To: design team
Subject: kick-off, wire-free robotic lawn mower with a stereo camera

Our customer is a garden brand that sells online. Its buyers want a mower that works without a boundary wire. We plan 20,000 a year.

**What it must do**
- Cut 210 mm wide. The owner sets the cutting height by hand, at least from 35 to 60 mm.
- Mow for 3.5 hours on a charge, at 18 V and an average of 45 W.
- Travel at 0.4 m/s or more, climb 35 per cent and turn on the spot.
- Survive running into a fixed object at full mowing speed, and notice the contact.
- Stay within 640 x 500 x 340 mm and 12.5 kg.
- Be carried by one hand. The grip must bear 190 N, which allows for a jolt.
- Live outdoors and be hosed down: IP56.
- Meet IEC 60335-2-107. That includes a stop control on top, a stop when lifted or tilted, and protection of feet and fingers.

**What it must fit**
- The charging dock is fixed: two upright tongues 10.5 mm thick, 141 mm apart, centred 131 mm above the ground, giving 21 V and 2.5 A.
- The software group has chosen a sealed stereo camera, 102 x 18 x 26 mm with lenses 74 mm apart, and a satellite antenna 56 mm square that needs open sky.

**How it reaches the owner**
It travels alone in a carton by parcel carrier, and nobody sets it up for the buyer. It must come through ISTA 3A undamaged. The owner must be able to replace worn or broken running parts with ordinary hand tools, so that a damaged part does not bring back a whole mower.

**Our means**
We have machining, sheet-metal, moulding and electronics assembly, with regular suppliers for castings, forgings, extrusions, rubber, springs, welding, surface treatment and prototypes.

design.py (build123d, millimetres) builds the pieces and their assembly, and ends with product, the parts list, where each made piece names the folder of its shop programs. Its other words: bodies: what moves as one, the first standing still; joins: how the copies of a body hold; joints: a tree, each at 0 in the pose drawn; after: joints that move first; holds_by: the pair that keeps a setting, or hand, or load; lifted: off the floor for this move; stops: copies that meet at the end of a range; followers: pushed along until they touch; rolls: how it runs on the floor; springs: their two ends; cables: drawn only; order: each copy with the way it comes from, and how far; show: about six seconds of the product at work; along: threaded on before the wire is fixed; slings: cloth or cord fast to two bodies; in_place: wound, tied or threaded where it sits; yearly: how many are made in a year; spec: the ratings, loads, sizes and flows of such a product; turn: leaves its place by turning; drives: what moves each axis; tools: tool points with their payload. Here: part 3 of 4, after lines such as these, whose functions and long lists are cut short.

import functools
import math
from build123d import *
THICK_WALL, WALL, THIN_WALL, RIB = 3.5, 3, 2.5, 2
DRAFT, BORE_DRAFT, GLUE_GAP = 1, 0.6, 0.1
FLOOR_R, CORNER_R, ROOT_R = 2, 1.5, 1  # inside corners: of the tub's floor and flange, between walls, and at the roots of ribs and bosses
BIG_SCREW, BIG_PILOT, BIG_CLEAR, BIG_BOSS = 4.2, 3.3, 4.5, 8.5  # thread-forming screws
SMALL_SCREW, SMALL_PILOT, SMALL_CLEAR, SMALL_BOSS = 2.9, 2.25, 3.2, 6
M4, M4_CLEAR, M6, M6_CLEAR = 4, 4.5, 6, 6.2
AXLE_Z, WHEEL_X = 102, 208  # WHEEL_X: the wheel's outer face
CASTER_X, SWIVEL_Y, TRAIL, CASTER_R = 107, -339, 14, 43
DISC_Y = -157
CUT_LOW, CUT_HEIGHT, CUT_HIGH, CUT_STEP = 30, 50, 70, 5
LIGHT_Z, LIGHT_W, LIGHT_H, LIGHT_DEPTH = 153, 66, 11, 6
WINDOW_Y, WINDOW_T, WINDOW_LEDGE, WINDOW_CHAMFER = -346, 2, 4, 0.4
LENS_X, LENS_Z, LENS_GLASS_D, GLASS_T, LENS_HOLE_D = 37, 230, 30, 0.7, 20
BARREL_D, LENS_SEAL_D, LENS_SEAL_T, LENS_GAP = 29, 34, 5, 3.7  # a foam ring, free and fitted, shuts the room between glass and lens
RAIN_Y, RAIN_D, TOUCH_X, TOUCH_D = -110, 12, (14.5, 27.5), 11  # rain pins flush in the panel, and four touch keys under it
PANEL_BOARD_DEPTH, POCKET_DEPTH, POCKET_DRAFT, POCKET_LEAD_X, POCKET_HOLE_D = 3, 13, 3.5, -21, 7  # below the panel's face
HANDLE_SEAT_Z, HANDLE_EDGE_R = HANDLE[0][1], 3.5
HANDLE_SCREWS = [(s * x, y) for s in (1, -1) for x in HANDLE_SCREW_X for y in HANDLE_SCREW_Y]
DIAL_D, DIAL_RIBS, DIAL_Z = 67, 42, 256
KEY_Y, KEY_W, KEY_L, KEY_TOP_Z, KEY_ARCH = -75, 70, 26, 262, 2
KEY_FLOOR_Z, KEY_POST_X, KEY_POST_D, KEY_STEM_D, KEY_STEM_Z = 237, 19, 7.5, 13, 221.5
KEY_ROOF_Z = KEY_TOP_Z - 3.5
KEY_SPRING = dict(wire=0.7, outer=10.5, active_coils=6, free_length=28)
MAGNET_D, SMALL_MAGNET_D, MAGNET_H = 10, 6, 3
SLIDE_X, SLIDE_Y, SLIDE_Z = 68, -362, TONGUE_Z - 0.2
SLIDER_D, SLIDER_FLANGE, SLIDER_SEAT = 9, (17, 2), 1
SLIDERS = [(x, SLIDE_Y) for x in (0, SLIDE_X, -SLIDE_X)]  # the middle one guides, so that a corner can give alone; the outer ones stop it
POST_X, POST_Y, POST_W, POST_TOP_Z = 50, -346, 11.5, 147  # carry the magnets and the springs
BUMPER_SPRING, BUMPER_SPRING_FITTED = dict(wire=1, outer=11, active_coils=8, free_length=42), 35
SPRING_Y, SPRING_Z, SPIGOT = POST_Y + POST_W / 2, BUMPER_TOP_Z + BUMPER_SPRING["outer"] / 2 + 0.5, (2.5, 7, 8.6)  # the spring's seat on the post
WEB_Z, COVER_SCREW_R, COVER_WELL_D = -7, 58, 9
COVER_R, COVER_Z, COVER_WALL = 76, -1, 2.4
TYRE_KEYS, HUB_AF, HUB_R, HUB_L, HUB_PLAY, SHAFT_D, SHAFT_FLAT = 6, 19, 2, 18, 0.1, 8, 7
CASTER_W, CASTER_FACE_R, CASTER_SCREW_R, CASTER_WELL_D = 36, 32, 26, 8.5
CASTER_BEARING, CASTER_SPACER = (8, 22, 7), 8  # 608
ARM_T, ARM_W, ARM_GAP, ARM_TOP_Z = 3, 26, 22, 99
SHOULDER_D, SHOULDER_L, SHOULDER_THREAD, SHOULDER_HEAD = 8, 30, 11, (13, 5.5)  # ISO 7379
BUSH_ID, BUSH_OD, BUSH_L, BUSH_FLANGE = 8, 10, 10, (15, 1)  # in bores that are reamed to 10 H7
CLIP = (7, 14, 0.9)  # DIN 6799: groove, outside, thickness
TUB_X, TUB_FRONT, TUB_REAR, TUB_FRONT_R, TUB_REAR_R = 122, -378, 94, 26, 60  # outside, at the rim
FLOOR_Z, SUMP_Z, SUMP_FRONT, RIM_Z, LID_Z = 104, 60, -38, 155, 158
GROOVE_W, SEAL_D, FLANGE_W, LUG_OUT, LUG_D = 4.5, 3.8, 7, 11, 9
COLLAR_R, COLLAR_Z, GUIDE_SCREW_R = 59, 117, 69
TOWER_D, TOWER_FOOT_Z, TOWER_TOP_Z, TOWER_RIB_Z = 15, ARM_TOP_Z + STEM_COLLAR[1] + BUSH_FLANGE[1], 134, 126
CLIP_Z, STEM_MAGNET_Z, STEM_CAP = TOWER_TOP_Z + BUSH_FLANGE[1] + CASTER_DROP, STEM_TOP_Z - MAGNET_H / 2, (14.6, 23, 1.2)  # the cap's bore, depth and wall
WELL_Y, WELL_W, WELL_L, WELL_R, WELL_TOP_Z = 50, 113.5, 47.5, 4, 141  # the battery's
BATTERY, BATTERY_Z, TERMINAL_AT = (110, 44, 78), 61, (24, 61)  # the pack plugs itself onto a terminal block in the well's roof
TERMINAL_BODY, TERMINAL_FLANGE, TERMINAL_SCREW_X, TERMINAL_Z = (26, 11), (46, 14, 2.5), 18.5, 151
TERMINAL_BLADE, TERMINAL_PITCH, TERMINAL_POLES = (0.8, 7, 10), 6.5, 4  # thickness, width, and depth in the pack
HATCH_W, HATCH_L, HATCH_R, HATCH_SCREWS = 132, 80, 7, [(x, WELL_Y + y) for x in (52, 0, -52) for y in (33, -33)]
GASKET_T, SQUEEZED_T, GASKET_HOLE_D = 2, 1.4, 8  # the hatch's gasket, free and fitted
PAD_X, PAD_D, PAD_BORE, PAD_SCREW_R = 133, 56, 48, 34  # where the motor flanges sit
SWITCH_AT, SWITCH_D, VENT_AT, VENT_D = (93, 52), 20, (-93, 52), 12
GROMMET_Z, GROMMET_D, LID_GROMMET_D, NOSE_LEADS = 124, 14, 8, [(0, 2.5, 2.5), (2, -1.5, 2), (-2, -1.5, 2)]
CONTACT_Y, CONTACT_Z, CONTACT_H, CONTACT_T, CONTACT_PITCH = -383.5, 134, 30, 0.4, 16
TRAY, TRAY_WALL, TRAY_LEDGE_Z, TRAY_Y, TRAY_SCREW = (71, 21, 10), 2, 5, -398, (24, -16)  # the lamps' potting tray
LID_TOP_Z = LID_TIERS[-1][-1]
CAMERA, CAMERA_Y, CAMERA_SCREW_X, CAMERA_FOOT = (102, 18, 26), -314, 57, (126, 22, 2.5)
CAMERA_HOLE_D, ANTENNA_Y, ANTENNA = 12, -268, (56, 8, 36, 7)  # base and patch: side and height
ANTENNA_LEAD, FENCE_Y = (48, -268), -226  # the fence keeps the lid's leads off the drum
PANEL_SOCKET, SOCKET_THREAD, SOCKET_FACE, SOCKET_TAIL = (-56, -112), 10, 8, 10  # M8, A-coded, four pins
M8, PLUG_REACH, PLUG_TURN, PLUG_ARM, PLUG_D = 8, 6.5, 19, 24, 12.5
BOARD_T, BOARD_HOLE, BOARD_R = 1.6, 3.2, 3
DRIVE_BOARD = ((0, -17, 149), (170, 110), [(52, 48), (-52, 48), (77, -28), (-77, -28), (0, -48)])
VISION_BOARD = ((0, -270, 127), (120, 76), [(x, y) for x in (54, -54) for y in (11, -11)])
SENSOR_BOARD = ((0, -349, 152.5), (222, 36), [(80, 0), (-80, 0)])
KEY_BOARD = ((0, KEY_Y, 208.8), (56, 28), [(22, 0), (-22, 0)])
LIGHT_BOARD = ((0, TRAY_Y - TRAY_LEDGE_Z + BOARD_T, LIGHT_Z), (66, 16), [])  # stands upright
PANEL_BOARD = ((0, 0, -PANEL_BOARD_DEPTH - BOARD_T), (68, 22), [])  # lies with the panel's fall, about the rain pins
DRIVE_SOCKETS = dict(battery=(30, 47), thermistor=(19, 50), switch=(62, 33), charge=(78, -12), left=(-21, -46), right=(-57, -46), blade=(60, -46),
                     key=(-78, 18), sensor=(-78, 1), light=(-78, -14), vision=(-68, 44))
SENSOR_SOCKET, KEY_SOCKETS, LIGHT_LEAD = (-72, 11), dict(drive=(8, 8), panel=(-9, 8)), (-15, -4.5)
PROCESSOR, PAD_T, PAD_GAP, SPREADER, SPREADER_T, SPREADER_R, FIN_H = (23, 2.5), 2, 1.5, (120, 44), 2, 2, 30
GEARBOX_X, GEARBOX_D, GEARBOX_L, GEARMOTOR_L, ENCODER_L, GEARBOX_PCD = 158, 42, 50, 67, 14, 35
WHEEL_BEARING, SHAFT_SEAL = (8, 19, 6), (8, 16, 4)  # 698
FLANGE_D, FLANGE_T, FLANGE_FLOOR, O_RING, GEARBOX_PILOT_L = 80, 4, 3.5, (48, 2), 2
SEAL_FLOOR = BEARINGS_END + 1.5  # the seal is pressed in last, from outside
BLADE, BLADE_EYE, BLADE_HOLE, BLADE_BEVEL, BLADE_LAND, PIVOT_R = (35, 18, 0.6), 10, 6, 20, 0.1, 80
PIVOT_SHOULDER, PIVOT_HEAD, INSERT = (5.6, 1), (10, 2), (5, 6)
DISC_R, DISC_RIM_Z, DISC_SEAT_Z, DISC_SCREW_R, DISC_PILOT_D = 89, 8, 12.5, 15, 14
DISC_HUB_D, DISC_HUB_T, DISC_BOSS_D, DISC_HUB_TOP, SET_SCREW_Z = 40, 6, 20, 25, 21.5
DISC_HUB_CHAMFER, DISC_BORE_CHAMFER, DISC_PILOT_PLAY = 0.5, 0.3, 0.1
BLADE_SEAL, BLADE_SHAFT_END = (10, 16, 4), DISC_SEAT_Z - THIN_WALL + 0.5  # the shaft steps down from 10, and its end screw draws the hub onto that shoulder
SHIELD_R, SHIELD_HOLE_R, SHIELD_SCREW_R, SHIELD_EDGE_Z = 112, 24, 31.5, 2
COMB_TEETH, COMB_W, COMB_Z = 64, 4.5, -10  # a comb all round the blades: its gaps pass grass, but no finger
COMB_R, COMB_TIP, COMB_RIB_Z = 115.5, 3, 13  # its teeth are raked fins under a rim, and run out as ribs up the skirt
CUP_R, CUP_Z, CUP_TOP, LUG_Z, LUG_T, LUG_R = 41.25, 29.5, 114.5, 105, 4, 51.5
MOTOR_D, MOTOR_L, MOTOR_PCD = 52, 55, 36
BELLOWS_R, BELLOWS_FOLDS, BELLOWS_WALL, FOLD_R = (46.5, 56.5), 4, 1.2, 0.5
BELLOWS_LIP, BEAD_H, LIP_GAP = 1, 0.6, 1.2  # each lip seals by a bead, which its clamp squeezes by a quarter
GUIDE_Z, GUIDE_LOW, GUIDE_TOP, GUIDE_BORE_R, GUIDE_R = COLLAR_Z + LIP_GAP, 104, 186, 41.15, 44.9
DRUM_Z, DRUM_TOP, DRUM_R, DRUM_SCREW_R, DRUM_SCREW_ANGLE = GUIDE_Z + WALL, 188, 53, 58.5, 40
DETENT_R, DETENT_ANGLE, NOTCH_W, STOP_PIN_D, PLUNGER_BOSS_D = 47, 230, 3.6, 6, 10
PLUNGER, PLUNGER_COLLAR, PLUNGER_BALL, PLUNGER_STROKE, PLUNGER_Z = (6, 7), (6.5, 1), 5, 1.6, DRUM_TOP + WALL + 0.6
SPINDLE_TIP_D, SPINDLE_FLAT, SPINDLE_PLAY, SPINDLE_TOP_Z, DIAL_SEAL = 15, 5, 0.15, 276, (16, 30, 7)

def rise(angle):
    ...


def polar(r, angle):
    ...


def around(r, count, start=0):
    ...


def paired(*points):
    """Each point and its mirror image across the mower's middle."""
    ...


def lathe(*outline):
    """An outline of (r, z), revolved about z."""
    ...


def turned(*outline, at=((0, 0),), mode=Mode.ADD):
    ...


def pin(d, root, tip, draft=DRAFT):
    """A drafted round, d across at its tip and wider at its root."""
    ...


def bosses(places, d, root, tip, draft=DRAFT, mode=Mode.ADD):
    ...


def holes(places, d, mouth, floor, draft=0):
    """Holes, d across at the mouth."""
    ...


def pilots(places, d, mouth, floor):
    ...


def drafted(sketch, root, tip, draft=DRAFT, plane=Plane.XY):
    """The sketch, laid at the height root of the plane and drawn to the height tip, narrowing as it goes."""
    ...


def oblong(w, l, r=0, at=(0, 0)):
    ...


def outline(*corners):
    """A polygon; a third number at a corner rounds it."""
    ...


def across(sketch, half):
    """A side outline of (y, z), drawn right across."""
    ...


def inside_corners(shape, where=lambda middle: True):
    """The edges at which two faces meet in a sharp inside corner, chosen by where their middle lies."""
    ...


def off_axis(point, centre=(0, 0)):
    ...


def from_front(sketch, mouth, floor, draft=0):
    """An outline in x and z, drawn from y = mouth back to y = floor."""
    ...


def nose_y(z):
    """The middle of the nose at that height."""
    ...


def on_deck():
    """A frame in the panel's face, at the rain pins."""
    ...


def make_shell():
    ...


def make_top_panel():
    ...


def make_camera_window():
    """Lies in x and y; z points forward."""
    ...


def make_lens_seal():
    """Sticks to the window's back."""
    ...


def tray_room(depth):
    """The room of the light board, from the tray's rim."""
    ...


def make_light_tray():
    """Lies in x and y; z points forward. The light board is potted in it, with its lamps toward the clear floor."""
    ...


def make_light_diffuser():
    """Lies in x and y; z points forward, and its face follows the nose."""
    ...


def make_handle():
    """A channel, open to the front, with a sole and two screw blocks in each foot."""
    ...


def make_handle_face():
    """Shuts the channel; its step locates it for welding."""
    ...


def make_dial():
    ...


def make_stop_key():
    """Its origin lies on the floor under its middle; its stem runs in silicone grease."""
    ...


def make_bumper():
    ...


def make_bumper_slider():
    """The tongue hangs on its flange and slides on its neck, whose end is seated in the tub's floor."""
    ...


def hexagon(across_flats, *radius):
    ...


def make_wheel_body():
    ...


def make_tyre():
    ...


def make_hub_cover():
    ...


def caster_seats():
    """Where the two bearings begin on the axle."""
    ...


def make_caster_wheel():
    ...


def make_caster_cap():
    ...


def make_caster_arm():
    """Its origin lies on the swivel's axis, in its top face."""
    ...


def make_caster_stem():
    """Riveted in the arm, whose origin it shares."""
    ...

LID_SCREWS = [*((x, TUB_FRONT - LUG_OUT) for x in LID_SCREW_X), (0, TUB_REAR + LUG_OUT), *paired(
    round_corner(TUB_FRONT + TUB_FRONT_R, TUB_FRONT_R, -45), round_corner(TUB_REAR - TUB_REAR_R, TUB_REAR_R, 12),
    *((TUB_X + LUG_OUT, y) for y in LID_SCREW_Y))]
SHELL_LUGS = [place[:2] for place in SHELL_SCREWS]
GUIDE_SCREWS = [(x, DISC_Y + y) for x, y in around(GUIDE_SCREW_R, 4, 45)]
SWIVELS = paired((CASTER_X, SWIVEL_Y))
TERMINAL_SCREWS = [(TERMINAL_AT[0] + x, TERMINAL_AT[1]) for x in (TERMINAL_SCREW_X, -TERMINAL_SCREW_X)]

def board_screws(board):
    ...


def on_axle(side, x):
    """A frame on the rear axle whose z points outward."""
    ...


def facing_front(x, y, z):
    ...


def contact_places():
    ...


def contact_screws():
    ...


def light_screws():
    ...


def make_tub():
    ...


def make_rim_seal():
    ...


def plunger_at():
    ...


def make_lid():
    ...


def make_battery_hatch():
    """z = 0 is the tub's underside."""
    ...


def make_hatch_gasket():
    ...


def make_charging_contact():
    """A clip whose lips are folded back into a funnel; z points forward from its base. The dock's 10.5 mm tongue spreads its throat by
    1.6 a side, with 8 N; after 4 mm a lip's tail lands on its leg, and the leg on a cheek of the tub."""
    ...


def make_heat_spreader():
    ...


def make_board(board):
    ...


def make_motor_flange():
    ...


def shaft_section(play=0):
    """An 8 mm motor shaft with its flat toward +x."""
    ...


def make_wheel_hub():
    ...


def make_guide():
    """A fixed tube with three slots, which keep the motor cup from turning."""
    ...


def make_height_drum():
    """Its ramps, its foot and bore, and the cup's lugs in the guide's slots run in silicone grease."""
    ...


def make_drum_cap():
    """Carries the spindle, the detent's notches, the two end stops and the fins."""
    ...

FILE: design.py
def make_motor_cup():
    foot, floor, seal = CUP_R - (CUP_TOP - CUP_Z) * rise(BORE_DRAFT - 0.05), CUP_Z + WALL, BLADE_SEAL[1] / 2
    seat, bore, screws = floor - 1 - BLADE_SEAL[2], BLADE_SEAL[0] / 2 + 1, around(SHIELD_SCREW_R, 3, 60)
    lug = across(outline((-LUG_T / 2 - 0.15, CUP_TOP), (-LUG_T / 2, LUG_Z - LUG_T / 2, LUG_T / 2 - 0.02), (LUG_T / 2, LUG_Z - LUG_T / 2, LUG_T / 2 - 0.02),
                         (LUG_T / 2 + 0.15, CUP_TOP)), 10).moved(Pos(CUP_R + 9, 0)).intersect(pin(2 * LUG_R, CUP_TOP, LUG_Z - LUG_T)).solid()
    with BuildPart() as cup:
        turned((bore, seat - 1.2), (seal + 2.8, seat - 1.2), (seal + 3, CUP_Z), (foot, CUP_Z), (CUP_R, CUP_TOP), (CUP_R - WALL, CUP_TOP),
               (foot - WALL, floor), (seal + 0.4, floor), (seal, floor - 0.5), (seal, seat), (bore, seat))
        fillet(inside_corners(cup.part, lambda p: off_axis(p) > seal + 1), CORNER_R)
        with PolarLocations(0, 3):
            add(lug)
        bosses(screws, BIG_BOSS, floor, floor + 9)
        pilots(screws, BIG_PILOT, CUP_Z, floor + 7.2)
        holes(around(MOTOR_PCD / 2, 4, 45), M4_CLEAR, CUP_Z, floor)
    return cup.part


def make_bellows():
    """As it stands at the middle height."""
    low, (inner, outer), t = CUT_HEIGHT + CUP_Z - LIP_GAP, BELLOWS_R, BELLOWS_WALL
    start, end, top, hole = low + BELLOWS_LIP, COLLAR_Z, COLLAR_Z + BELLOWS_LIP, SHIELD_SCREW_R + 4.8
    pitch = (end - start) / (2 * BELLOWS_FOLDS)
    half = t / 2 * math.hypot(outer - inner, pitch) / pitch
    folds = lambda side: [((inner, outer)[k % 2] + side * half, start + k * pitch, FOLD_R + t * (k % 2 == (side > 0))) for k in range(1, 2 * BELLOWS_FOLDS)]
    bead = lambda r, z: [(r + 0.8, z), (r + 0.3, z + BEAD_H), (r - 0.3, z + BEAD_H), (r - 0.8, z)]
    with BuildPart() as bellows:
        with BuildSketch(Plane.XZ):
            add(outline((hole, low), (inner + half, low), (inner + half, start), *folds(1), (inner + half, end, FOLD_R), (COLLAR_R + WALL, end),
                        (COLLAR_R + WALL, top), *bead(COLLAR_R + WALL / 2, top), (inner - half, top), (inner - half, end), *folds(-1)[::-1],
                        (inner - half, start, FOLD_R), *bead(hole + 2, start), (hole, start)))
        revolve(axis=Axis.Z)
    return bellows.part


# ---------------------------------------------------------------- Cutter
def make_blade_shield():
    top, t, screws = CUP_Z - LIP_GAP, WALL, around(SHIELD_SCREW_R, 3, 60)
    back, front, rim = SHIELD_R - t + 0.25, COMB_R - 0.25, SHIELD_EDGE_Z + THIN_WALL
    with BuildPart() as tooth:
        add([drafted(oblong(front - back, COMB_W, 0.8, ((back + front) / 2, 0)), SHIELD_EDGE_Z, tip, BORE_DRAFT) for tip in (COMB_Z, COMB_RIB_Z)])
        with BuildSketch(Plane.XZ):
            add(outline((back - 1, COMB_Z), (back + COMB_TIP, COMB_Z), (COMB_R, SHIELD_EDGE_Z - 1), (COMB_R, rim), (back, COMB_RIB_Z), (back - 1, COMB_RIB_Z)))
        extrude(amount=COMB_W, both=True, mode=Mode.INTERSECT)
    with BuildPart() as shield:
        with BuildSketch(Plane.XZ):
            add(outline((SHIELD_HOLE_R, top), (62, top, 30), (SHIELD_R - 2, 16, 7), (SHIELD_R, SHIELD_EDGE_Z), (SHIELD_R - t, SHIELD_EDGE_Z),
                        (SHIELD_R - t - 1.7, 16 - t + 0.4, 7 - t), (61.7, top - t, 30 - t), (SHIELD_HOLE_R, top - t)))
            add(outline((back, SHIELD_EDGE_Z), (COMB_R, SHIELD_EDGE_Z), (COMB_R - 0.1, rim), (back, rim)))
        revolve(axis=Axis.Z)
        with PolarLocations(0, COMB_TEETH, 180 / COMB_TEETH):
            add(tooth.part)
        bosses(screws, BIG_BOSS, top, CUP_Z)
        holes(screws, BIG_CLEAR, top - t, CUP_Z, BORE_DRAFT)
    return shield.part

def make_blade_disc():
    low, t, pivots = PIVOT_SHOULDER[1], THIN_WALL, around(PIVOT_R, 3)
    with BuildPart() as disc:
        with BuildSketch(Plane.XZ):
            add(outline((DISC_PILOT_D / 2, DISC_SEAT_Z), (25, DISC_SEAT_Z, 8), (42, low + t, 8), (DISC_R - t - 0.3, low + t, 1),
                        (DISC_R - t, DISC_RIM_Z), (DISC_R, DISC_RIM_Z),
                        (DISC_R - 0.3, low, 3), (41.3, low, 8 + t), (24.3, DISC_SEAT_Z - t, 8 - t), (DISC_PILOT_D / 2, DISC_SEAT_Z - t)))
        revolve(axis=Axis.Z)
        bosses(pivots, 2 * INSERT[0], low + t, low + INSERT[1] + 2.5)
        holes(pivots, INSERT[0], low, low + INSERT[1] + 1)
        holes(around(DISC_SCREW_R, 4, 45), M4_CLEAR, DISC_SEAT_Z, DISC_SEAT_Z - t)
    return disc.part


def make_disc_hub():
    low, flange, c = DISC_SEAT_Z - THIN_WALL, DISC_SEAT_Z + DISC_HUB_T, DISC_HUB_CHAMFER
    pilot_r, boss, rim, bore = (DISC_PILOT_D - DISC_PILOT_PLAY) / 2, DISC_BOSS_D / 2, DISC_HUB_D / 2, SHAFT_D / 2
    with BuildPart() as hub:
        turned((bore, low), (pilot_r - c, low), (pilot_r, low + c), (pilot_r, DISC_SEAT_Z), (rim, DISC_SEAT_Z), (rim, flange - c), (rim - c, flange),
               (boss, flange), (boss, DISC_HUB_TOP - c), (boss - c, DISC_HUB_TOP), (bore + DISC_BORE_CHAMFER, DISC_HUB_TOP),
               (bore, DISC_HUB_TOP - DISC_BORE_CHAMFER))
        holes(around(DISC_SCREW_R, 4, 45), M4, DISC_SEAT_Z, flange)
        holes([Location((0, 0, SET_SCREW_Z), (0, 90, 0))], M4, 0, boss + 1)
    return hub.part


def make_blade():
    """Its origin is the pivot; both long edges cut."""
    length, width, t = BLADE
    bevel = (t - BLADE_LAND) / rise(BLADE_BEVEL)
    with BuildPart() as blade:
        with BuildSketch(Plane.YZ.offset(-BLADE_EYE)):
            add(outline((-width / 2, 0), (width / 2, 0), (width / 2, BLADE_LAND), (width / 2 - bevel, t), (bevel - width / 2, t), (-width / 2, BLADE_LAND)))
        extrude(amount=length, dir=(1, 0, 0))
        holes([(0, 0)], BLADE_HOLE, 0, t)
    return blade.part


# ---------------------------------------------------------------- Bought parts
def make_ring(bore, outside, height):
    """A washer, spacer, bearing ring or coil spring."""
    with BuildPart() as ring:
        with BuildSketch():
            Circle(outside / 2)
            if bore:
                Circle(bore / 2, mode=Mode.SUBTRACT)
        extrude(amount=height)
    return ring.part


def make_tapping_screw(d, length):
    head, high = 1.9 * d, 0.83 * d
    with BuildPart() as screw:
        turned((0, -length), (0.1 * d, -length), (d / 2, 0.8 * d - length), (d / 2, 0), (head / 2, 0), (head / 2, 0.58 * high), (0.62 * d, high), (0, high))
        add([drafted(oblong(*size), high, high / 2, 0) for size in ((0.9 * d, 0.2 * d), (0.2 * d, 0.9 * d))], mode=Mode.SUBTRACT)
    return screw.part


def make_button_screw(length):
    """ISO 7380, M4."""
    with BuildPart() as screw:
        turned((0, -length), (1.55, -length), (M4 / 2, 0.5 - length), (M4 / 2, 0), (3.8, 0), (3.8, 0.35), (3.2, 1.2), (1.7, 2.2), (0, 2.2))
        add(drafted(hexagon(2.5), 2.2, 0.9, 0), mode=Mode.SUBTRACT)
    return screw.part


def make_set_screw(length):
    with BuildPart() as screw:
        turned((0, -length), (1.55, -length), (M4 / 2, 0.5 - length), (M4 / 2, 0), (0, 0))
        add(drafted(hexagon(2), 0, -2, 0), mode=Mode.SUBTRACT)
    return screw.part


def make_shoulder_screw():
    head, high = SHOULDER_HEAD
    with BuildPart() as screw:
        turned((0, -SHOULDER_THREAD), (M6 / 2 - 0.5, -SHOULDER_THREAD), (M6 / 2, 0.5 - SHOULDER_THREAD), (M6 / 2, 0), (SHOULDER_D / 2 - 0.02, 0),
               (SHOULDER_D / 2 - 0.02, SHOULDER_L), (head / 2, SHOULDER_L), (head / 2, SHOULDER_L + high), (0, SHOULDER_L + high))
        add(drafted(hexagon(4), SHOULDER_L + high, SHOULDER_L + 2, 0), mode=Mode.SUBTRACT)
    return screw.part


def make_lock_nut():
    with BuildPart() as nut:
        add([drafted(hexagon(10), 0, 5.2, 0), lathe((0, 5.2), (4.7, 5.2), (4, 7), (0, 7))])
        holes([(0, 0)], M6, 0, 7)
    return nut.part


def make_blade_screw():
    (shoulder, play), (head, high) = PIVOT_SHOULDER, PIVOT_HEAD
    with BuildPart() as screw:
        turned((0, -high), (head / 2 - 1.2, -high), (head / 2, -0.6), (head / 2, 0), (shoulder / 2, 0), (shoulder / 2, play), (M4 / 2, play),
               (M4 / 2, play + 5.5), (0, play + 5.5))
        add([drafted(oblong(*size), -high, -0.6, 0) for size in ((4.4, 1), (1, 4.4))], mode=Mode.SUBTRACT)
    return screw.part


def make_bush():
    flange, t = BUSH_FLANGE
    with BuildPart() as bush:
        turned((BUSH_ID / 2 + 0.02, t - BUSH_L), (BUSH_OD / 2 - 0.3, t - BUSH_L), (BUSH_OD / 2, t + 0.8 - BUSH_L), (BUSH_OD / 2, 0), (flange / 2, 0),
               (flange / 2, t), (BUSH_ID / 2 + 0.02, t))
    return bush.part


def make_clip():
    """DIN 6799; its mouth opens toward +x."""
    groove, outside, t = CLIP
    with BuildPart() as clip:
        add(make_ring(groove, outside, t))
        add(drafted(oblong(outside, 0.88 * groove, at=(outside / 2, 0)), 0, t, 0), mode=Mode.SUBTRACT)
    return clip.part


def make_lip_seal(shaft, outside, width):
    r, out = shaft / 2, outside / 2
    with BuildPart() as seal:
        turned((r + 0.8, 0), (out, 0), (out, width), (out - 1, width), (out - 1, 1.2), (r + 1.8, 1.2), (r + 1.5, 0.9 * width), (r + 0.6, 0.9 * width),
               (r, 0.7 * width))
    return seal.part


def make_o_ring(bore, cord):
    with BuildPart() as ring:
        Torus((bore + cord) / 2, cord / 2)
    return ring.part


def make_grommet(hole, panel, leads, tight=0):
    """z = 0 is the panel's outer face; it grips each lead (x, y, diameter) in a hole of its own, and its waist is so tight a side."""
    r, waist, lip = hole / 2, hole / 2 + tight, hole / 2 + 2
    with BuildPart() as grommet:
        turned((0, 2), (lip - 0.7, 2), (lip, 0), (waist, 0), (waist, -panel), (r + 0.9, -panel), (r - 0.3, -panel - 2.5), (0, -panel - 2.5))
        for x, y, d in leads:
            holes([(x, y)], d, 2, -panel - 2.5)
    return grommet.part


def make_gearmotor():
    r, end, pilot_r = GEARBOX_D / 2, -GEARBOX_L - GEARMOTOR_L, WHEEL_BEARING[1] / 2 - 0.05
    with BuildPart() as motor:
        turned((0, end - ENCODER_L), (r - 2, end - ENCODER_L), (r - 2, end), (r - 1, end), (r - 0.1, end + 1), (r - 0.1, -GEARBOX_L - 1), (r - 0.8, -GEARBOX_L),
               (r, -GEARBOX_L), (r, -0.4), (r - 0.4, 0), (pilot_r, 0), (pilot_r, GEARBOX_PILOT_L), (7.8, GEARBOX_PILOT_L), (7.8, 0),
               (SHAFT_D / 2 + 0.05, 0), (SHAFT_D / 2 + 0.05, -10), (0, -10))
        holes(around(GEARBOX_PCD / 2, 4, 45), M4, 0, -8)
        add(drafted(oblong(15, 5, at=(0, -8)), end - ENCODER_L, end - ENCODER_L - 4, 0))  # its socket
    return motor.part


def make_motor_shaft(d, start, shoulder, end):
    """Its end is 8 across, with a flat from the shoulder on, and an M4 hole."""
    with BuildPart() as shaft:
        add([pin(d, start, shoulder, 0), drafted(shaft_section(), shoulder, end, 0)])
        holes([(0, 0)], M4, end, end - math.copysign(10, end - start))
    return shaft.part


def make_blade_motor():
    r, pilot_r, bore = MOTOR_D / 2, BLADE_SEAL[1] / 2 - 0.03, BLADE_SEAL[0] / 2 + 0.05
    with BuildPart() as motor:
        turned((bore, -1), (pilot_r, -1), (pilot_r, 0), (r, 0), (r, 8), (r - 0.6, 8), (r - 0.6, MOTOR_L - 8), (r, MOTOR_L - 8),
               (r, MOTOR_L - 2), (r - 2, MOTOR_L), (0, MOTOR_L), (0, 20), (bore, 20))
        holes(around(MOTOR_PCD / 2, 4, 45), M4, 0, 9)
    return motor.part


def make_block(w, l, h, r=0):
    """A chip or pad."""
    with BuildPart() as block:
        extrude(oblong(w, l, r), h)
    return block.part


def terminal_blades():
    return [(TERMINAL_PITCH * (k - (TERMINAL_POLES - 1) / 2), 0) for k in range(TERMINAL_POLES)]


def make_battery():
    """Its socket has a slot with a wide lead-in for each of the terminal block's blades."""
    (w, l, h), (thick, width, depth) = BATTERY, TERMINAL_BLADE
    with BuildPart() as battery:
        extrude(oblong(w, l, 5), h)
        with Locations((TERMINAL_AT[0], TERMINAL_AT[1] - WELL_Y)), Locations(*terminal_blades()):
            add([drafted(oblong(thick, width + 2), h, h - depth - 1, 0), drafted(oblong(thick + 3.2, width + 5.2), h, h - 1.5, 45)], mode=Mode.SUBTRACT)
    return battery.part


def make_terminal_block():
    """z = 0 is its flange's seat."""
    (w, l, t), (thick, width, depth), face = TERMINAL_FLANGE, TERMINAL_BLADE, WELL_TOP_Z - TERMINAL_Z
    with BuildPart() as block:
        add([drafted(oblong(w, l, 3), 0, t, 0), drafted(oblong(*TERMINAL_BODY, 1), 2 * t, face, 0)])
        with Locations(*terminal_blades()):
            add(drafted(oblong(thick, width), face, BATTERY_Z + BATTERY[2] - depth - TERMINAL_Z, 0))
        holes(paired((TERMINAL_SCREW_X, 0)), SMALL_CLEAR, 0, t)
    return block.part


def make_panel_socket():
    """z = 0 is its flange's seat, under the lid."""
    r = SOCKET_THREAD / 2
    with BuildPart() as body:
        turned((0, -SOCKET_TAIL), (2.7, -SOCKET_TAIL), (2.7, -7), (r - 0.5, -7), (r - 0.5, -2), (6.5, -2), (6.5, 0), (r, 0), (r, SOCKET_FACE),
               (M8 / 2, SOCKET_FACE), (M8 / 2, 1), (0, 1))
    return body.part


def make_socket_nut():
    with BuildPart() as nut:
        add(drafted(hexagon(12), 0, 2.5, 0))
        holes([(0, 0)], SOCKET_THREAD, 0, 2.5)
    return nut.part


def make_panel_plug():
    """z = 0 is the end of its threaded ring; its lead leaves toward -y."""
    with BuildPart() as plug:
        turned((0, 0), (M8 / 2, 0), (M8 / 2, PLUG_REACH), (5, PLUG_REACH), (5, 11), (PLUG_D / 2, 11), (PLUG_D / 2, PLUG_TURN + PLUG_D / 2), (0, PLUG_TURN + PLUG_D / 2))
        bosses([facing_front(0, 0, PLUG_TURN)], PLUG_D - 3.5, 0, PLUG_ARM, 3)
    return plug.part


def make_potting():
    with BuildPart() as resin:
        add(tray_room(TRAY_LEDGE_Z - BOARD_T))
        holes([LIGHT_LEAD], NOSE_LEADS[0][2], 0, TRAY_LEDGE_Z)  # round the lead
    return resin.part


def make_camera():
    (w, l, h), (foot_w, foot_l, foot_h) = CAMERA, CAMERA_FOOT
    reach, r = CAMERA_Y - WINDOW_Y - WINDOW_T - LENS_GAP, BARREL_D / 2
    with BuildPart() as camera:
        add([drafted(oblong(foot_w, foot_l, 5), 0, foot_h, 0), from_front(oblong(w, h, 6, (0, LENS_Z - LID_TOP_Z)), -l / 2, l / 2)])
        turned((0, l / 2), (r, l / 2), (r, reach - 1.5), (r - 1.5, reach), (7, reach), (5, reach - 1.5), (4, reach - 1.5), (2.5, reach - 0.6), (0, reach - 0.2),
               at=[facing_front(x, 0, LENS_Z - LID_TOP_Z) for x in (LENS_X, -LENS_X)])
        holes(paired((CAMERA_SCREW_X, 0)), BIG_CLEAR, 0, foot_h)
        turned((7, 0), (9.6, 0), (9.6, 1.5), (7, 1.5), mode=Mode.SUBTRACT)  # for its O-ring
    return camera.part


def make_antenna():
    base, base_h, patch, patch_h = ANTENNA
    with BuildPart() as antenna:
        add([drafted(oblong(base, base, 6), 0, base_h, 0), drafted(oblong(patch, patch, 4), base_h, base_h + patch_h, 0)])
    return antenna.part


def make_rain_sensor():
    """z = 0 is the panel's face."""
    with BuildPart() as sensor:
        bosses([(0, 0)], RAIN_D, -PANEL_BOARD_DEPTH, -0.3, 0)
        bosses(paired((3, 0)), 2.5, -0.3, 0, 0)
    return sensor.part


def make_end_cap():
    bore, depth, t = STEM_CAP
    with BuildPart() as cap:
        turned((bore / 2, 0), (bore / 2 + t, 0), (bore / 2 + t, depth), (bore / 2, depth + t), (0, depth + t), (0, depth), (bore / 2, depth))
    return cap.part


def make_panel_fitting(hole, bezel, high, deep):
    """A switch under its boot or a vent, snapped into the tub's floor; z points out."""
    with BuildPart() as fitting:
        turned((0, -deep), (hole / 2 - 0.6, -deep), (hole / 2 - 0.6, -THICK_WALL - 3), (hole / 2 + 0.5, -THICK_WALL), (hole / 2 - 0.05, -THICK_WALL),
               (hole / 2 - 0.05, 0),
               (bezel / 2, 0), (bezel / 2, 2), (bezel / 2 - 4, high), (0, high))
    return fitting.part


def make_plunger():
    (d, length), (collar, collar_h) = PLUNGER, PLUNGER_COLLAR
    with BuildPart() as plunger:
        turned((PLUNGER_BALL / 2 - 0.15, 0), (collar / 2, 0), (collar / 2, collar_h), (d / 2, collar_h), (d / 2, length), (0, length),
               (0, length - 0.6), (PLUNGER_BALL / 2 + 0.03, length - 0.6), (PLUNGER_BALL / 2 + 0.03, 0.3))
    return plunger.part


def make_ball(d):
    with BuildPart() as ball:
        Sphere(d / 2)
    return ball.part


def make_insert():
    d, length = INSERT
    with BuildPart() as insert:
        turned((M4 / 2, 0), (d / 2, 0), (d / 2, -length), (M4 / 2, -length))
    return insert.part


# ---------------------------------------------------------------- Places
SIDES = {"left": 1, "right": -1}
UPSIDE_DOWN = Rot(180, 0, 0)
WHEELS = [on_axle(side, WHEEL_X) for side in SIDES.values()]
GEARBOXES = [on_axle(side, GEARBOX_X) for side in SIDES.values()]
ARMS = [Location((x, y, ARM_TOP_Z), swing) for (x, y), swing in zip(SWIVELS, (180, 0))]
CASTERS = [arm * Location((0, -TRAIL, CASTER_R - ARM_TOP_Z), (0, 90, 0)) for arm in ARMS]
DRUM, CUTTER = Pos(0, DISC_Y, 0), Pos(0, DISC_Y, CUT_HEIGHT)
PIVOTS = [CUTTER * Rot(0, 0, 120 * k) * Pos(PIVOT_R, 0) for k in range(3)]
WINDOW = facing_front(0, WINDOW_Y + WINDOW_T, LENS_Z)
HUB_Z, SHAFT_END = WEB_Z - WALL - HUB_L, WHEEL_X - GEARBOX_X + WEB_Z - WALL - 0.5
MOTOR_Z, KEY_POST_Z = CUP_Z + WALL, KEY_FLOOR_Z - WALL
TRAY_PLACE, SOCKET_Z = facing_front(0, TRAY_Y, LIGHT_Z), LID_TOP_Z - WALL
PLUG_Z = SOCKET_Z + SOCKET_FACE - PLUG_REACH
BALL_Z = DRUM_TOP + WALL + math.sqrt(PLUNGER_BALL ** 2 - NOTCH_W ** 2) / 2
SPREADER_Z = VISION_BOARD[0][2] + BOARD_T + PROCESSOR[1] + PAD_GAP
WASHER_M4, SCREW_SEAL = (4.3, 12, 1), (4.5, 7, 1)  # ISO 7093, and a bonded seal


def down(places, z, frame=Pos()):
    """Screws that are driven downward."""
    return [frame * Pos(x, y, z) for x, y in places]


def up(places, z, frame=Pos()):
    return [place * UPSIDE_DOWN for place in down(places, z, frame)]


HOUSING_SCREWS = {
    "lid": down(LID_SCREWS, LID_Z + WALL), "guide": down(GUIDE_SCREWS, GUIDE_Z + WALL),
    "left flange": down(around(PAD_SCREW_R, 4, 45), FLANGE_T, on_axle(1, PAD_X)),
    "right flange": down(around(PAD_SCREW_R, 4, 45), FLANGE_T, on_axle(-1, PAD_X)),
    "handle": up(HANDLE_SCREWS, HANDLE_SEAT_Z - WALL), "hatch": up(HATCH_SCREWS, SUMP_Z - SQUEEZED_T - WALL),
    "camera": down(paired((CAMERA_SCREW_X, CAMERA_Y)), LID_TOP_Z + CAMERA_FOOT[2]),
    "shield": up(around(SHIELD_SCREW_R, 3, 60), CUP_Z - LIP_GAP - WALL, CUTTER),
    "stop key": up(paired((KEY_POST_X, KEY_Y)), KEY_POST_Z - WASHER_M4[2])}
SMALL_SCREWS = {
    "drive board": down(board_screws(DRIVE_BOARD), DRIVE_BOARD[0][2] + BOARD_T),
    "sensor board": down(board_screws(SENSOR_BOARD), SENSOR_BOARD[0][2] + BOARD_T),
    "light": [place * Pos(0, 0, TRAY_WALL) for place in light_screws()], "terminal": down(TERMINAL_SCREWS, TERMINAL_Z + TERMINAL_FLANGE[2]),
    "drum": down(around(DRUM_SCREW_R, 3, DRUM_SCREW_ANGLE), DRUM_TOP + WALL, DRUM),
    **{f"{side} cover": down(around(COVER_SCREW_R, 4), WEB_Z + COVER_WALL, wheel) for side, wheel in zip(SIDES, WHEELS)},
    **{f"{side} caster": up(around(CASTER_SCREW_R, 3, 180), -THIN_WALL, caster) for side, caster in zip(SIDES, CASTERS)}}
SHORT_SCREWS = up(board_screws(KEY_BOARD), KEY_BOARD[0][2])
CONTACT_SCREWS = [place * Pos(0, 0, CONTACT_T) for place in contact_screws()]
SCREW_SEALS = {  # the motors' screws pass through the wall of the dry room
    **{f"{side} gearbox": down(around(GEARBOX_PCD / 2, 4, 45), FLANGE_FLOOR, box) for side, box in zip(SIDES, GEARBOXES)},
    "blade motor": up(around(MOTOR_PCD / 2, 4, 45), CUP_Z, CUTTER)}
MOTOR_SCREWS = {
    **{group: [place * Pos(0, 0, SCREW_SEAL[2]) for place in places] for group, places in SCREW_SEALS.items()},
    **{f"{side} wheel": down([(0, 0)], WEB_Z + WASHER_M4[2], wheel) for side, wheel in zip(SIDES, WHEELS)}}
DISC_SCREWS = {"disc": up(around(DISC_SCREW_R, 4, 45), DISC_SEAT_Z - THIN_WALL, CUTTER),
               "hub": up([(0, 0)], DISC_SEAT_Z - THIN_WALL - WASHER_M4[2], CUTTER)}


def at(shape, places):
    """Copies of a shape at a list of places, or at those of all groups of screws."""
    return [place * shape for place in (sum(places.values(), []) if isinstance(places, dict) else places)]


if __name__ == "__main__":
    wheel_bearings = [box * Pos(0, 0, GEARBOX_PILOT_L + k * WHEEL_BEARING[2]) for box in GEARBOXES for k in (0, 1)]
    caster_bearings = [caster * Pos(0, 0, z) for caster in CASTERS for z in caster_seats()]
    key_washers = up(paired((KEY_POST_X, KEY_Y)), KEY_POST_Z)
    shaft_seals = [box * Pos(0, 0, SEAL_FLOOR + SHAFT_SEAL[2]) * UPSIDE_DOWN for box in GEARBOXES]
    nose_wall = Location((0, TUB_FRONT + (RIM_Z - GROMMET_Z) * rise(DRAFT), GROMMET_Z), (90 + DRAFT, 0, 0))
    coil = lambda spring, length: make_ring(spring["outer"] - 2 * spring["wire"], spring["outer"], length)
    assembly = Compound(children=[
        Pos() * make_tub(),  # Tub-1
        Pos() * make_lid(),  # Lid-1
        Pos(0, 0, RIM_Z + SEAL_D / 2) * make_rim_seal(),  # Rim seal-1
        Pos() * make_shell(),  # Shell-1
        Pos() * make_top_panel(),  # Top panel-1
        Pos() * make_handle(),  # Handle-1
        Pos() * make_handle_face(),  # Handle face-1
        WINDOW * make_camera_window(),  # Camera window-1
        *at(make_ring(0, LENS_GLASS_D, GLASS_T), down(paired((LENS_X, 0)), WINDOW_T - GLASS_T, WINDOW)),  # Lens glass
        *at(make_lens_seal(), down(paired((LENS_X, 0)), -LENS_SEAL_T, WINDOW)),  # Lens seal
        TRAY_PLACE * make_light_tray(),  # Light tray-1
        TRAY_PLACE * make_potting(),  # Potting-1
        facing_front(0, nose_y(LIGHT_Z) + LIGHT_DEPTH, LIGHT_Z) * make_light_diffuser(),  # Light diffuser-1
        Pos(0, KEY_Y, 0) * make_stop_key(),  # Stop key-1
        *at(coil(KEY_SPRING, KEY_ROOF_Z - KEY_FLOOR_Z), down(paired((KEY_POST_X, KEY_Y)), KEY_FLOOR_Z)),  # Key spring
        on_deck() * make_rain_sensor(),  # Rain sensor-1
        on_deck() * Pos(*PANEL_BOARD[0]) * make_board(PANEL_BOARD),  # Panel board-1
        on_deck() * Pos(POCKET_LEAD_X, 0, -POCKET_DEPTH - WALL) * UPSIDE_DOWN * make_grommet(POCKET_HOLE_D, WALL, [(0, 0, 3.5)], 0.5),  # Panel grommet-1
        Pos(*PANEL_SOCKET, SOCKET_Z) * make_panel_socket(),  # Panel socket-1
        Pos(*PANEL_SOCKET, LID_TOP_Z) * make_socket_nut(),  # Socket nut-1
        Pos(*PANEL_SOCKET, PLUG_Z) * make_panel_plug(),  # Panel plug-1
        Pos() * make_bumper(),  # Bumper-1
        *at(coil(BUMPER_SPRING, BUMPER_SPRING_FITTED), [facing_front(x, SPRING_Y + BUMPER_SPRING_FITTED, SPRING_Z) for x in (POST_X, -POST_X)]),  # Bumper spring
        *at(make_bumper_slider(), down(SLIDERS, SLIDE_Z)),  # Bumper slider
        *at(make_ring(0, SMALL_MAGNET_D, MAGNET_H), down(paired((POST_X, POST_Y)), POST_TOP_Z - MAGNET_H)),  # Bumper magnet
        *at(make_charging_contact(), contact_places()),  # Charging contact
        *at(make_motor_flange(), GEARBOXES),  # Motor flange
        *at(make_o_ring(*O_RING), [on_axle(side, PAD_X + 0.75) for side in SIDES.values()]),  # Flange O-ring
        *at(make_gearmotor(), GEARBOXES),  # Gearmotor
        *at(make_motor_shaft(SHAFT_D, -8, WHEEL_X - GEARBOX_X + HUB_Z, SHAFT_END), GEARBOXES),  # Gearmotor shaft
        *at(make_ring(11.6, *WHEEL_BEARING[1:]), wheel_bearings),  # Wheel bearing outer
        *at(make_ring(SHAFT_D, 11.5, WHEEL_BEARING[2]), wheel_bearings),  # Wheel bearing inner
        *at(make_lip_seal(*SHAFT_SEAL), shaft_seals),  # Shaft seal
        *at(make_wheel_hub(), [wheel * Pos(0, 0, HUB_Z) for wheel in WHEELS]),  # Wheel hub
        *at(make_wheel_body(), WHEELS),  # Wheel body
        *at(make_tyre(), WHEELS),  # Tyre
        *at(make_hub_cover(), WHEELS),  # Hub cover
        *at(make_ring(*WASHER_M4), [*(wheel * Pos(0, 0, WEB_Z) for wheel in WHEELS), *up([(0, 0)], DISC_SEAT_Z - THIN_WALL, CUTTER), *key_washers]),  # Washer
        *at(make_bush(), down(SWIVELS, TOWER_TOP_Z) + up(SWIVELS, TOWER_FOOT_Z)),  # Swivel bush
        *at(make_caster_stem(), ARMS),  # Caster stem
        *at(make_clip(), [Location((x, y, CLIP_Z), -90) for x, y in SWIVELS]),  # Stem clip
        *at(make_shoulder_screw(), [place for caster in CASTERS for place in up([(0, 0)], ARM_GAP, caster)]),  # Shoulder screw
        *at(make_lock_nut(), [caster * Pos(0, 0, ARM_GAP + ARM_T) for caster in CASTERS]),  # Lock nut
        *at(make_ring(0, SMALL_MAGNET_D, MAGNET_H), down(SWIVELS, STEM_MAGNET_Z)),  # Caster magnet
        Pos(0, KEY_Y, KEY_STEM_Z) * make_ring(0, MAGNET_D, MAGNET_H),  # Magnet-1
        *at(make_end_cap(), down(SWIVELS, TOWER_RIB_Z + 0.5)),  # Stem cap
        *at(make_caster_arm(), ARMS),  # Caster arm
        *at(make_caster_wheel(), CASTERS),  # Caster wheel
        *at(make_caster_cap(), CASTERS),  # Caster cap
        *at(make_ring(12.6, *CASTER_BEARING[1:]), caster_bearings),  # Caster bearing outer
        *at(make_ring(SHOULDER_D, 12.5, CASTER_BEARING[2]), caster_bearings),  # Caster bearing inner
        *at(make_ring(8.2, 12, CASTER_SPACER), [place * Pos(0, 0, CASTER_BEARING[2]) for place in caster_bearings]),  # Caster spacer
        DRUM * make_guide(),  # Guide-1
        DRUM * make_bellows(),  # Bellows-1
        DRUM * make_height_drum(),  # Height drum-1
        DRUM * make_drum_cap(),  # Drum cap-1
        Pos(0, DISC_Y, DIAL_Z) * make_dial(),  # Dial-1
        Pos(0, DISC_Y, LID_TOP_Z + DIAL_SEAL[2]) * UPSIDE_DOWN * make_lip_seal(*DIAL_SEAL),  # Dial seal-1
        Pos(*plunger_at(), PLUNGER_Z) * make_plunger(),  # Plunger-1
        Pos(*plunger_at(), BALL_Z) * make_ball(PLUNGER_BALL),  # Plunger ball-1
        CUTTER * make_motor_cup(),  # Motor cup-1
        CUTTER * Pos(0, 0, MOTOR_Z) * make_blade_motor(),  # Blade motor-1
        CUTTER * make_motor_shaft(BLADE_SEAL[0], MOTOR_Z + 18, DISC_HUB_TOP, BLADE_SHAFT_END),  # Blade motor shaft-1
        CUTTER * Pos(0, 0, MOTOR_Z - 1 - BLADE_SEAL[2]) * make_lip_seal(*BLADE_SEAL),  # Blade seal-1
        CUTTER * make_blade_shield(),  # Blade shield-1
        CUTTER * make_disc_hub(),  # Disc hub-1
        CUTTER * Location((SHAFT_FLAT - SHAFT_D / 2 + 6, 0, SET_SCREW_Z), (0, 90, 0)) * make_set_screw(6),  # Set screw-1
        CUTTER * make_blade_disc(),  # Blade disc-1
        *at(make_insert(), [pivot * Pos(0, 0, PIVOT_SHOULDER[1]) * UPSIDE_DOWN for pivot in PIVOTS]),  # Insert
        *at(make_blade(), PIVOTS),  # Blade
        *at(make_blade_screw(), PIVOTS),  # Blade screw
        Pos(0, WELL_Y, BATTERY_Z) * make_battery(),  # Battery-1
        Pos(*TERMINAL_AT, TERMINAL_Z) * make_terminal_block(),  # Terminal block-1
        Pos(-20, WELL_Y, BATTERY_Z + BATTERY[2]) * make_block(60, 30, 3),  # Battery pad-1
        Pos(0, WELL_Y, SUMP_Z) * make_battery_hatch(),  # Battery hatch-1
        Pos(0, WELL_Y, SUMP_Z - (GASKET_T + SQUEEZED_T) / 2) * make_hatch_gasket(),  # Hatch gasket-1
        Pos(*SWITCH_AT, SUMP_Z) * UPSIDE_DOWN * make_panel_fitting(SWITCH_D, 23, 6, 22),  # Main switch-1
        Pos(*VENT_AT, SUMP_Z) * UPSIDE_DOWN * make_panel_fitting(VENT_D, 17, 5, 8),  # Vent-1
        nose_wall * make_grommet(GROMMET_D, THICK_WALL, NOSE_LEADS),  # Nose grommet-1
        Pos(*ANTENNA_LEAD, LID_TOP_Z) * make_grommet(LID_GROMMET_D, WALL, [(0, 0, 2)]),  # Lid grommet-1
        Pos(*DRIVE_BOARD[0]) * make_board(DRIVE_BOARD),  # Drive board-1
        Pos(*VISION_BOARD[0]) * make_board(VISION_BOARD),  # Vision board-1
        Pos(*SENSOR_BOARD[0]) * make_board(SENSOR_BOARD),  # Sensor board-1
        Pos(*KEY_BOARD[0]) * make_board(KEY_BOARD),  # Key board-1
        facing_front(*LIGHT_BOARD[0]) * make_board(LIGHT_BOARD),  # Light board-1
        Pos(*VISION_BOARD[0]) * Pos(0, 0, BOARD_T) * make_block(PROCESSOR[0], *PROCESSOR),  # Vision processor-1
        Pos(*VISION_BOARD[0][:2], SPREADER_Z - PAD_GAP) * make_block(PROCESSOR[0], PROCESSOR[0], PAD_T),  # Thermal pad-1
        Pos(*VISION_BOARD[0][:2], SPREADER_Z) * make_heat_spreader(),  # Heat spreader-1
        *at(make_ring(SMALL_CLEAR, 6, PROCESSOR[1] + PAD_GAP), down(board_screws(VISION_BOARD), VISION_BOARD[0][2] + BOARD_T)),  # Spreader spacer
        Pos(0, CAMERA_Y, LID_TOP_Z) * make_camera(),  # Stereo camera-1
        Pos(0, CAMERA_Y, LID_TOP_Z + 0.75) * make_o_ring(14, 2),  # Camera O-ring-1
        Pos(0, ANTENNA_Y, LID_TOP_Z) * make_antenna(),  # Antenna-1
        *at(make_tapping_screw(BIG_SCREW, 13), HOUSING_SCREWS),  # Housing screw
        *at(make_tapping_screw(BIG_SCREW, 19), up(SHELL_LUGS, RIM_Z - WALL)),  # Shell screw

        *at(make_tapping_screw(BIG_SCREW, 16), up(SLIDERS, SLIDE_Z - SLIDER_FLANGE[1])),  # Bumper screw
        *at(make_tapping_screw(SMALL_SCREW, 6.5), CONTACT_SCREWS),  # Contact screw
        *at(make_tapping_screw(SMALL_SCREW, 9.5), SMALL_SCREWS),  # Small screw
        *at(make_tapping_screw(SMALL_SCREW, 8), SHORT_SCREWS),  # Short screw
        *at(make_tapping_screw(SMALL_SCREW, 16), down(board_screws(VISION_BOARD), SPREADER_Z + SPREADER_T)),  # Spreader screw
        *at(make_ring(*SCREW_SEAL), SCREW_SEALS),  # Screw seal
        *at(make_button_screw(10), MOTOR_SCREWS),  # Motor screw
        *at(make_button_screw(8), DISC_SCREWS),  # Disc screw
    ])


# ---------------------------------------------------------------- The product
def copies(name, *numbers):
    return [f"{name}-{n}" for n in numbers]


def screws(name, groups, *which):
    """The copies' names in those groups of screws."""
    labels = [group for group, places in groups.items() for _ in places]
    return [f"{name}-{n}" for n, group in enumerate(labels, 1) if group in which]


housing = functools.partial(screws, "Housing screw", HOUSING_SCREWS)
small = functools.partial(screws, "Small screw", SMALL_SCREWS)
motor = functools.partial(screws, "Motor screw", MOTOR_SCREWS)
seals = functools.partial(screws, "Screw seal", SCREW_SEALS)
disc = functools.partial(screws, "Disc screw", DISC_SCREWS)


def made(name, material, finish, **more):
    return {name: {"folder": name.lower().replace(" ", "_"), "material": material, "finish": finish, **more}}


def bought(name, what, material=None, finish=None, grams=None, **more):
    known = {"material": material, "finish": finish, "grams": grams}
    return {name: {"bought": what, **{k: v for k, v in known.items() if v}, **more}}


def thread(d, start, end, male=False, at=(0, 0)):
    return {"male": male, "d": d, "pitch": {M4: 0.7, M6: 1, M8: 1, SOCKET_THREAD: 0.75}[d], "from": [*at, start], "to": [*at, end]}


def put(*names, way=(0, 0, 1), travel=60):
    return {"put": [n for group in names for n in ([group] if isinstance(group, str) else group)], "from": list(way), "travel": travel}


def cable(d, *corners, finish="black rubber"):
    """A lead through corners (x, y, z), on the frame unless a body is named last; each corner is bent to 3.3 diameters."""
    points, bodies = [Vector(*c[:3]) for c in corners], [c[3] if len(c) > 3 else "frame" for c in corners]
    ways = [(b - a).normalized() for a, b in zip(points, points[1:])]
    through = [(bodies[0], points[0], ways[0])]
    for body, corner, a, b in zip(bodies[1:], points[1:], ways, ways[1:]):
        reach = 3.3 * d * rise(a.get_angle(b) / 2)
        if (corner - a * reach - through[-1][1]).dot(a) > 2:
            through.append((body, corner - a * reach, a))
        through.append((body, corner + b * reach, b))
    if (points[-1] - through[-1][1]).dot(ways[-1]) < 2:
        through.pop()
    through.append((bodies[-1], points[-1], ways[-1]))
    return {"d": d, "finish": finish, "through": [[body, [round(v, 2) for v in p], [round(v, 3) for v in way]] for body, p, way in through]}


def socket(board, place, height=BOARD_T):
    (x, y, z), (u, v) = board[0], place
    return x + u, y + v, z + height


def into_drive_board(name, plug, d):
    """The last two corners of a lead that drops into a socket of the drive board: its bend begins above the plug."""
    x, y, top = socket(DRIVE_BOARD, DRIVE_SOCKETS[name])
    return (x, y, top + plug + 3.3 * d), (x, y, top)


def from_terminal(name, plug, d):
    """A lead from the battery's terminal block to the drive board."""
    (x, y, z), end = into_drive_board(name, plug, d)
    return (x, TERMINAL_AT[1], TERMINAL_Z + 2 * TERMINAL_FLANGE[2]), (x, TERMINAL_AT[1], z), (x, y, z), end


GREY, GREEN, BLACK = "#8d8d92 plastic", "#b2d233 plastic", "black plastic"
BELOW, FRONT = (0, 0, -1), (0, -1, 0)
GEARMOTOR = "planetary gear motor 42 mm, 100:1, 18 V, 45 rpm, 5 N m, 2.8 A, with Hall encoder"
BLADE_MOTOR = "brushless motor 52 mm, 18 V, 60 W, 3000 rpm, 0.2 N m, with Hall sensors"
SEALED_608 = "sealed ball bearing 608 2RS, 8 x 22 x 7"
BALL_PLUNGER = "smooth ball plunger with collar 6 x 7, stainless, 6 to 12 N"
ENCODER_X = GEARBOX_X - GEARBOX_L - GEARMOTOR_L - ENCODER_L - 4
LOOP = lambda r, angle, z, *body: (polar(r, angle)[0], DISC_Y + polar(r, angle)[1], z, *body)

product = {
    "name": "Robotic lawn mower with stereo camera",
    "yearly": 20000,
    "pieces": {
        **made("Tub", "PP-GF30", BLACK), **made("Lid", "PC-ABS", BLACK), **made("Rim seal", "silicone", "white rubber"),  # the seal is 30 Shore A
        **made("Top panel", "PC", BLACK),  # smoked: it looks black, and passes the light of the status lamps
        **made("Shell", "ASA", GREY), **made("Handle", "ASA", GREY), **made("Handle face", "ASA", GREY),
        **made("Camera window", "PC", BLACK), **made("Light diffuser", "PC", "white plastic"), **made("Stop key", "ASA", "#c8201e plastic"),
        **made("Key spring", "stainless steel 304", "stainless steel"), **made("Bumper", "ASA", GREEN),
        **made("Bumper spring", "stainless steel 304", "stainless steel"), **made("Charging contact", "phosphor bronze", "nickel", flexible=True),
        **made("Motor flange", "PA6-GF30", BLACK), **made("Wheel hub", "sintered stainless steel", "stainless steel"),
        **made("Wheel body", "PP-GF30", GREEN), **made("Tyre", "TPE", "#38383b rubber"), **made("Hub cover", "ASA", GREEN),
        **made("Bumper slider", "acetal (POM)", BLACK), **made("Light tray", "PC", "clear"),
        **made("Lens seal", "foam", "black foam"),  # closed-cell sponge with an adhesive back
        **made("Caster stem", "stainless steel 304", "stainless steel", set=True),
        **made("Caster arm", "structural steel S355", "black zinc steel"),
        **made("Caster wheel", "PP", "#3c3c3e plastic"), **made("Caster cap", "PP", "#3c3c3e plastic"),
        **made("Bellows", "rubber EPDM", "black rubber"),  # 40 Shore A
        **made("Guide", "PP-GF30", BLACK), **made("Height drum", "acetal (POM)", BLACK),
        **made("Drum cap", "acetal (POM)", BLACK), **made("Dial", "ASA", GREY), **made("Motor cup", "PA6-GF30", BLACK),
        **made("Blade shield", "PC", BLACK), **made("Blade disc", "PA6-GF30", BLACK), **made("Blade", "stainless steel 420", "stainless steel"),
        **made("Disc hub", "aluminium 6061-T6", "aluminium", threads=[
            *(thread(M4, DISC_SEAT_Z, DISC_SEAT_Z + DISC_HUB_T, at=place) for place in around(DISC_SCREW_R, 4, 45)),
            {**thread(M4, 0, 0), "from": [DISC_BOSS_D / 2, 0, SET_SCREW_Z], "to": [SHAFT_D / 2, 0, SET_SCREW_Z]}]),
        **made("Battery hatch", "PP-GF30", BLACK), **made("Hatch gasket", "foam", "black foam"),  # closed-cell EPDM sponge
        **made("Heat spreader", "aluminium 5052-H32", "aluminium"),
        **{k: v for name in ("Drive", "Vision", "Sensor", "Key", "Light", "Panel") for k, v in made(f"{name} board", "FR4", "green plastic").items()},
        **bought("Gearmotor", GEARMOTOR, "steel", "grey zinc steel", 700, threads=[thread(M4, 0, -8, at=p) for p in around(GEARBOX_PCD / 2, 4, 45)]),
        **bought("Gearmotor shaft", GEARMOTOR, "stainless steel 420", "steel", 17, threads=[thread(M4, SHAFT_END, SHAFT_END - 10)]),
        **bought("Blade motor", BLADE_MOTOR, "steel", "black paint", 560, threads=[thread(M4, 0, 9, at=p) for p in around(MOTOR_PCD / 2, 4, 45)]),
        **bought("Blade motor shaft", BLADE_MOTOR, "stainless steel 420", "steel", 19, threads=[thread(M4, BLADE_SHAFT_END, BLADE_SHAFT_END + 10)]),
        **bought("Battery", "lithium-ion battery pack 5S2P of 21700 cells, 18 V 10 Ah, with protection board, thermistor and a four-pole blade socket",
                 "lithium cells", "blue plastic", 820),
        **bought("Terminal block", "four-pole blade terminal block for battery packs, 20 A, with plugged leads", "PA6", BLACK, 9),
        **bought("Panel socket", "circular connector M8 A, 4 pins, panel, rear mount, IP67, with O-ring and plugged lead", "brass", "nickel", 5.8,
                 threads=[thread(SOCKET_THREAD, 0, SOCKET_FACE, True), thread(M8, 1, SOCKET_FACE)]),
        **bought("Socket nut", "thin nut M10 x 0.75, 12 across flats, nickel-plated brass", "brass", "nickel", 1, threads=[thread(SOCKET_THREAD, 0, 2.5)]),
        **bought("Panel plug", "angled cable plug M8 A, 4 pins, IP67, moulded on its lead", "PA6", BLACK, 7, threads=[thread(M8, 0, PLUG_REACH, True)]),
        **bought("Potting", "two-part polyurethane potting resin", "polyurethane resin", "black plastic", 4),
        **bought("Battery pad", "self-adhesive foam pad 60 x 30 x 3", "foam", "black foam", 1),
        **bought("Stereo camera", "sealed stereo camera module, 74 mm base, 110 degrees, USB, 5 V 1.5 W", "aluminium", "black anodised aluminium", 110),
        **bought("Lens glass", "coated cover glass 30 x 0.7", "glass", "clear", 1.2),
        **bought("Antenna", "active L1/L5 GNSS patch antenna on its ground plane, self-adhesive, 3.3 V", "ceramic", "ivory plastic", 70),
        **bought("Vision processor", "vision processor with memory, 23 x 23 BGA, 3 W", "silicon", BLACK, 4),
        **bought("Thermal pad", "self-adhesive thermal pad 23 x 23 x 2", "silicone", "grey rubber", 2),
        **bought("Rain sensor", "flush rain sensor with two stainless pins, for soldering to a board, 3.3 V", "ABS", BLACK, 0.6),
        **bought("Main switch", "round rocker switch with silicone boot and gasket, hole 20, IP66, 16 A", "PA6", BLACK, 7),
        **bought("Vent", "snap-in PTFE membrane vent with O-ring, hole 12", "PA6", BLACK, 2),
        **bought("Plunger", BALL_PLUNGER, "stainless steel 303", "stainless steel", 0.6),
        **bought("Plunger ball", BALL_PLUNGER, "hardened steel", "stainless steel", 0.5),
        **bought("Wheel bearing outer", "BEARING 698"), **bought("Wheel bearing inner", "BEARING 698"),
        **bought("Caster bearing outer", SEALED_608, "bearing steel 100Cr6", "steel", 8),
        **bought("Caster bearing inner", SEALED_608, "bearing steel 100Cr6", "steel", 4),
        **bought("Shaft seal", "rotary shaft seal 8 x 16 x 4, type A, nbr", "rubber", "black rubber", 1.5),
        **bought("Blade seal", "rotary shaft seal 10 x 16 x 4, type A, nbr", "rubber", "black rubber", 1.2),
        **bought("Dial seal", "rotary shaft seal 16 x 30 x 7, type A, nbr", "rubber", "black rubber", 7),
        **bought("Flange O-ring", "ORING 48x2"), **bought("Camera O-ring", "ORING 14x2"),
        **bought("Nose grommet", "slit three-lead sealing grommet for a 14 mm hole, 3.5 mm panel", "rubber", "black rubber", 1.6),
        **bought("Lid grommet", "slit sealing grommet for an 8 mm hole, 8 x 2, 3 mm panel", "rubber", "black rubber", 0.6),
        **bought("Panel grommet", "slit sealing grommet for a 7 mm hole, 8 x 3.5, 3 mm panel", "rubber", "black rubber", 0.5),
        **bought("Stem cap", "round EPDM end cap for 15 mm, 23 deep", "rubber EPDM", "black rubber", 1.8),
        **bought("Screw seal", "bonded seal M4, 4.5 x 7 x 1, stainless and nitrile", "stainless steel 316", "stainless steel", 0.15),
        **bought("Swivel bush", "flanged plain bush 8 x 10 x 10, flange 15, plastic", "filled pa6 with solid lubricant", "dark grey plastic", 0.55),
        **bought("Shoulder screw", "shoulder screw 8 x 30, M6, ISO 7379, stainless", "stainless steel 304", "stainless steel", 19,
                 threads=[thread(M6, 0, -SHOULDER_THREAD, True)]),
        **bought("Caster spacer", "aluminium round spacer M8 x 8, plain, outside 12", "aluminium", "aluminium", 1.3),
        **bought("Spreader spacer", "round spacer M3 x 4, bore 3.2, outside 6, nylon", "PA6", "white plastic", 0.1),
        **bought("Blade screw", "mower blade screw M4 with 5.6 x 1 shoulder, stainless, with thread lock", "stainless steel 304", "stainless steel",
                 1.6, threads=[thread(M4, 1, 6.5, True)]),
        **bought("Washer", "large or penny washer ISO7093 M4, 12 x 1, stainless", "stainless steel 304", "stainless steel", 0.8),
        **bought("Stem clip", "DIN6799 7", finish="stainless steel", flexible=True), **bought("Caster magnet", "MAGNET 6x3"),
        **bought("Magnet", "MAGNET 10x3"), **bought("Bumper magnet", "MAGNET 6x3"), **bought("Insert", "INSERT M4x6"),
        **{k: v for name, size in {"Lock nut": "ISO7040 M6", "Set screw": "ISO4026 M4x6", "Housing screw": "TAPPING 4.2x13", "Shell screw": "TAPPING 4.2x19",
                                   "Small screw": "TAPPING 2.9x9.5", "Short screw": "TAPPING 2.9x8", "Spreader screw": "TAPPING 2.9x16",
                                   "Bumper screw": "TAPPING 4.2x16", "Contact screw": "TAPPING 2.9x6.5",
                                   "Motor screw": "ISO7380 M4x10", "Disc screw": "ISO7380 M4x8"}.items()
           for k, v in bought(name, size, finish="blackened stainless steel" if name == "Small screw" else "stainless steel").items()}},
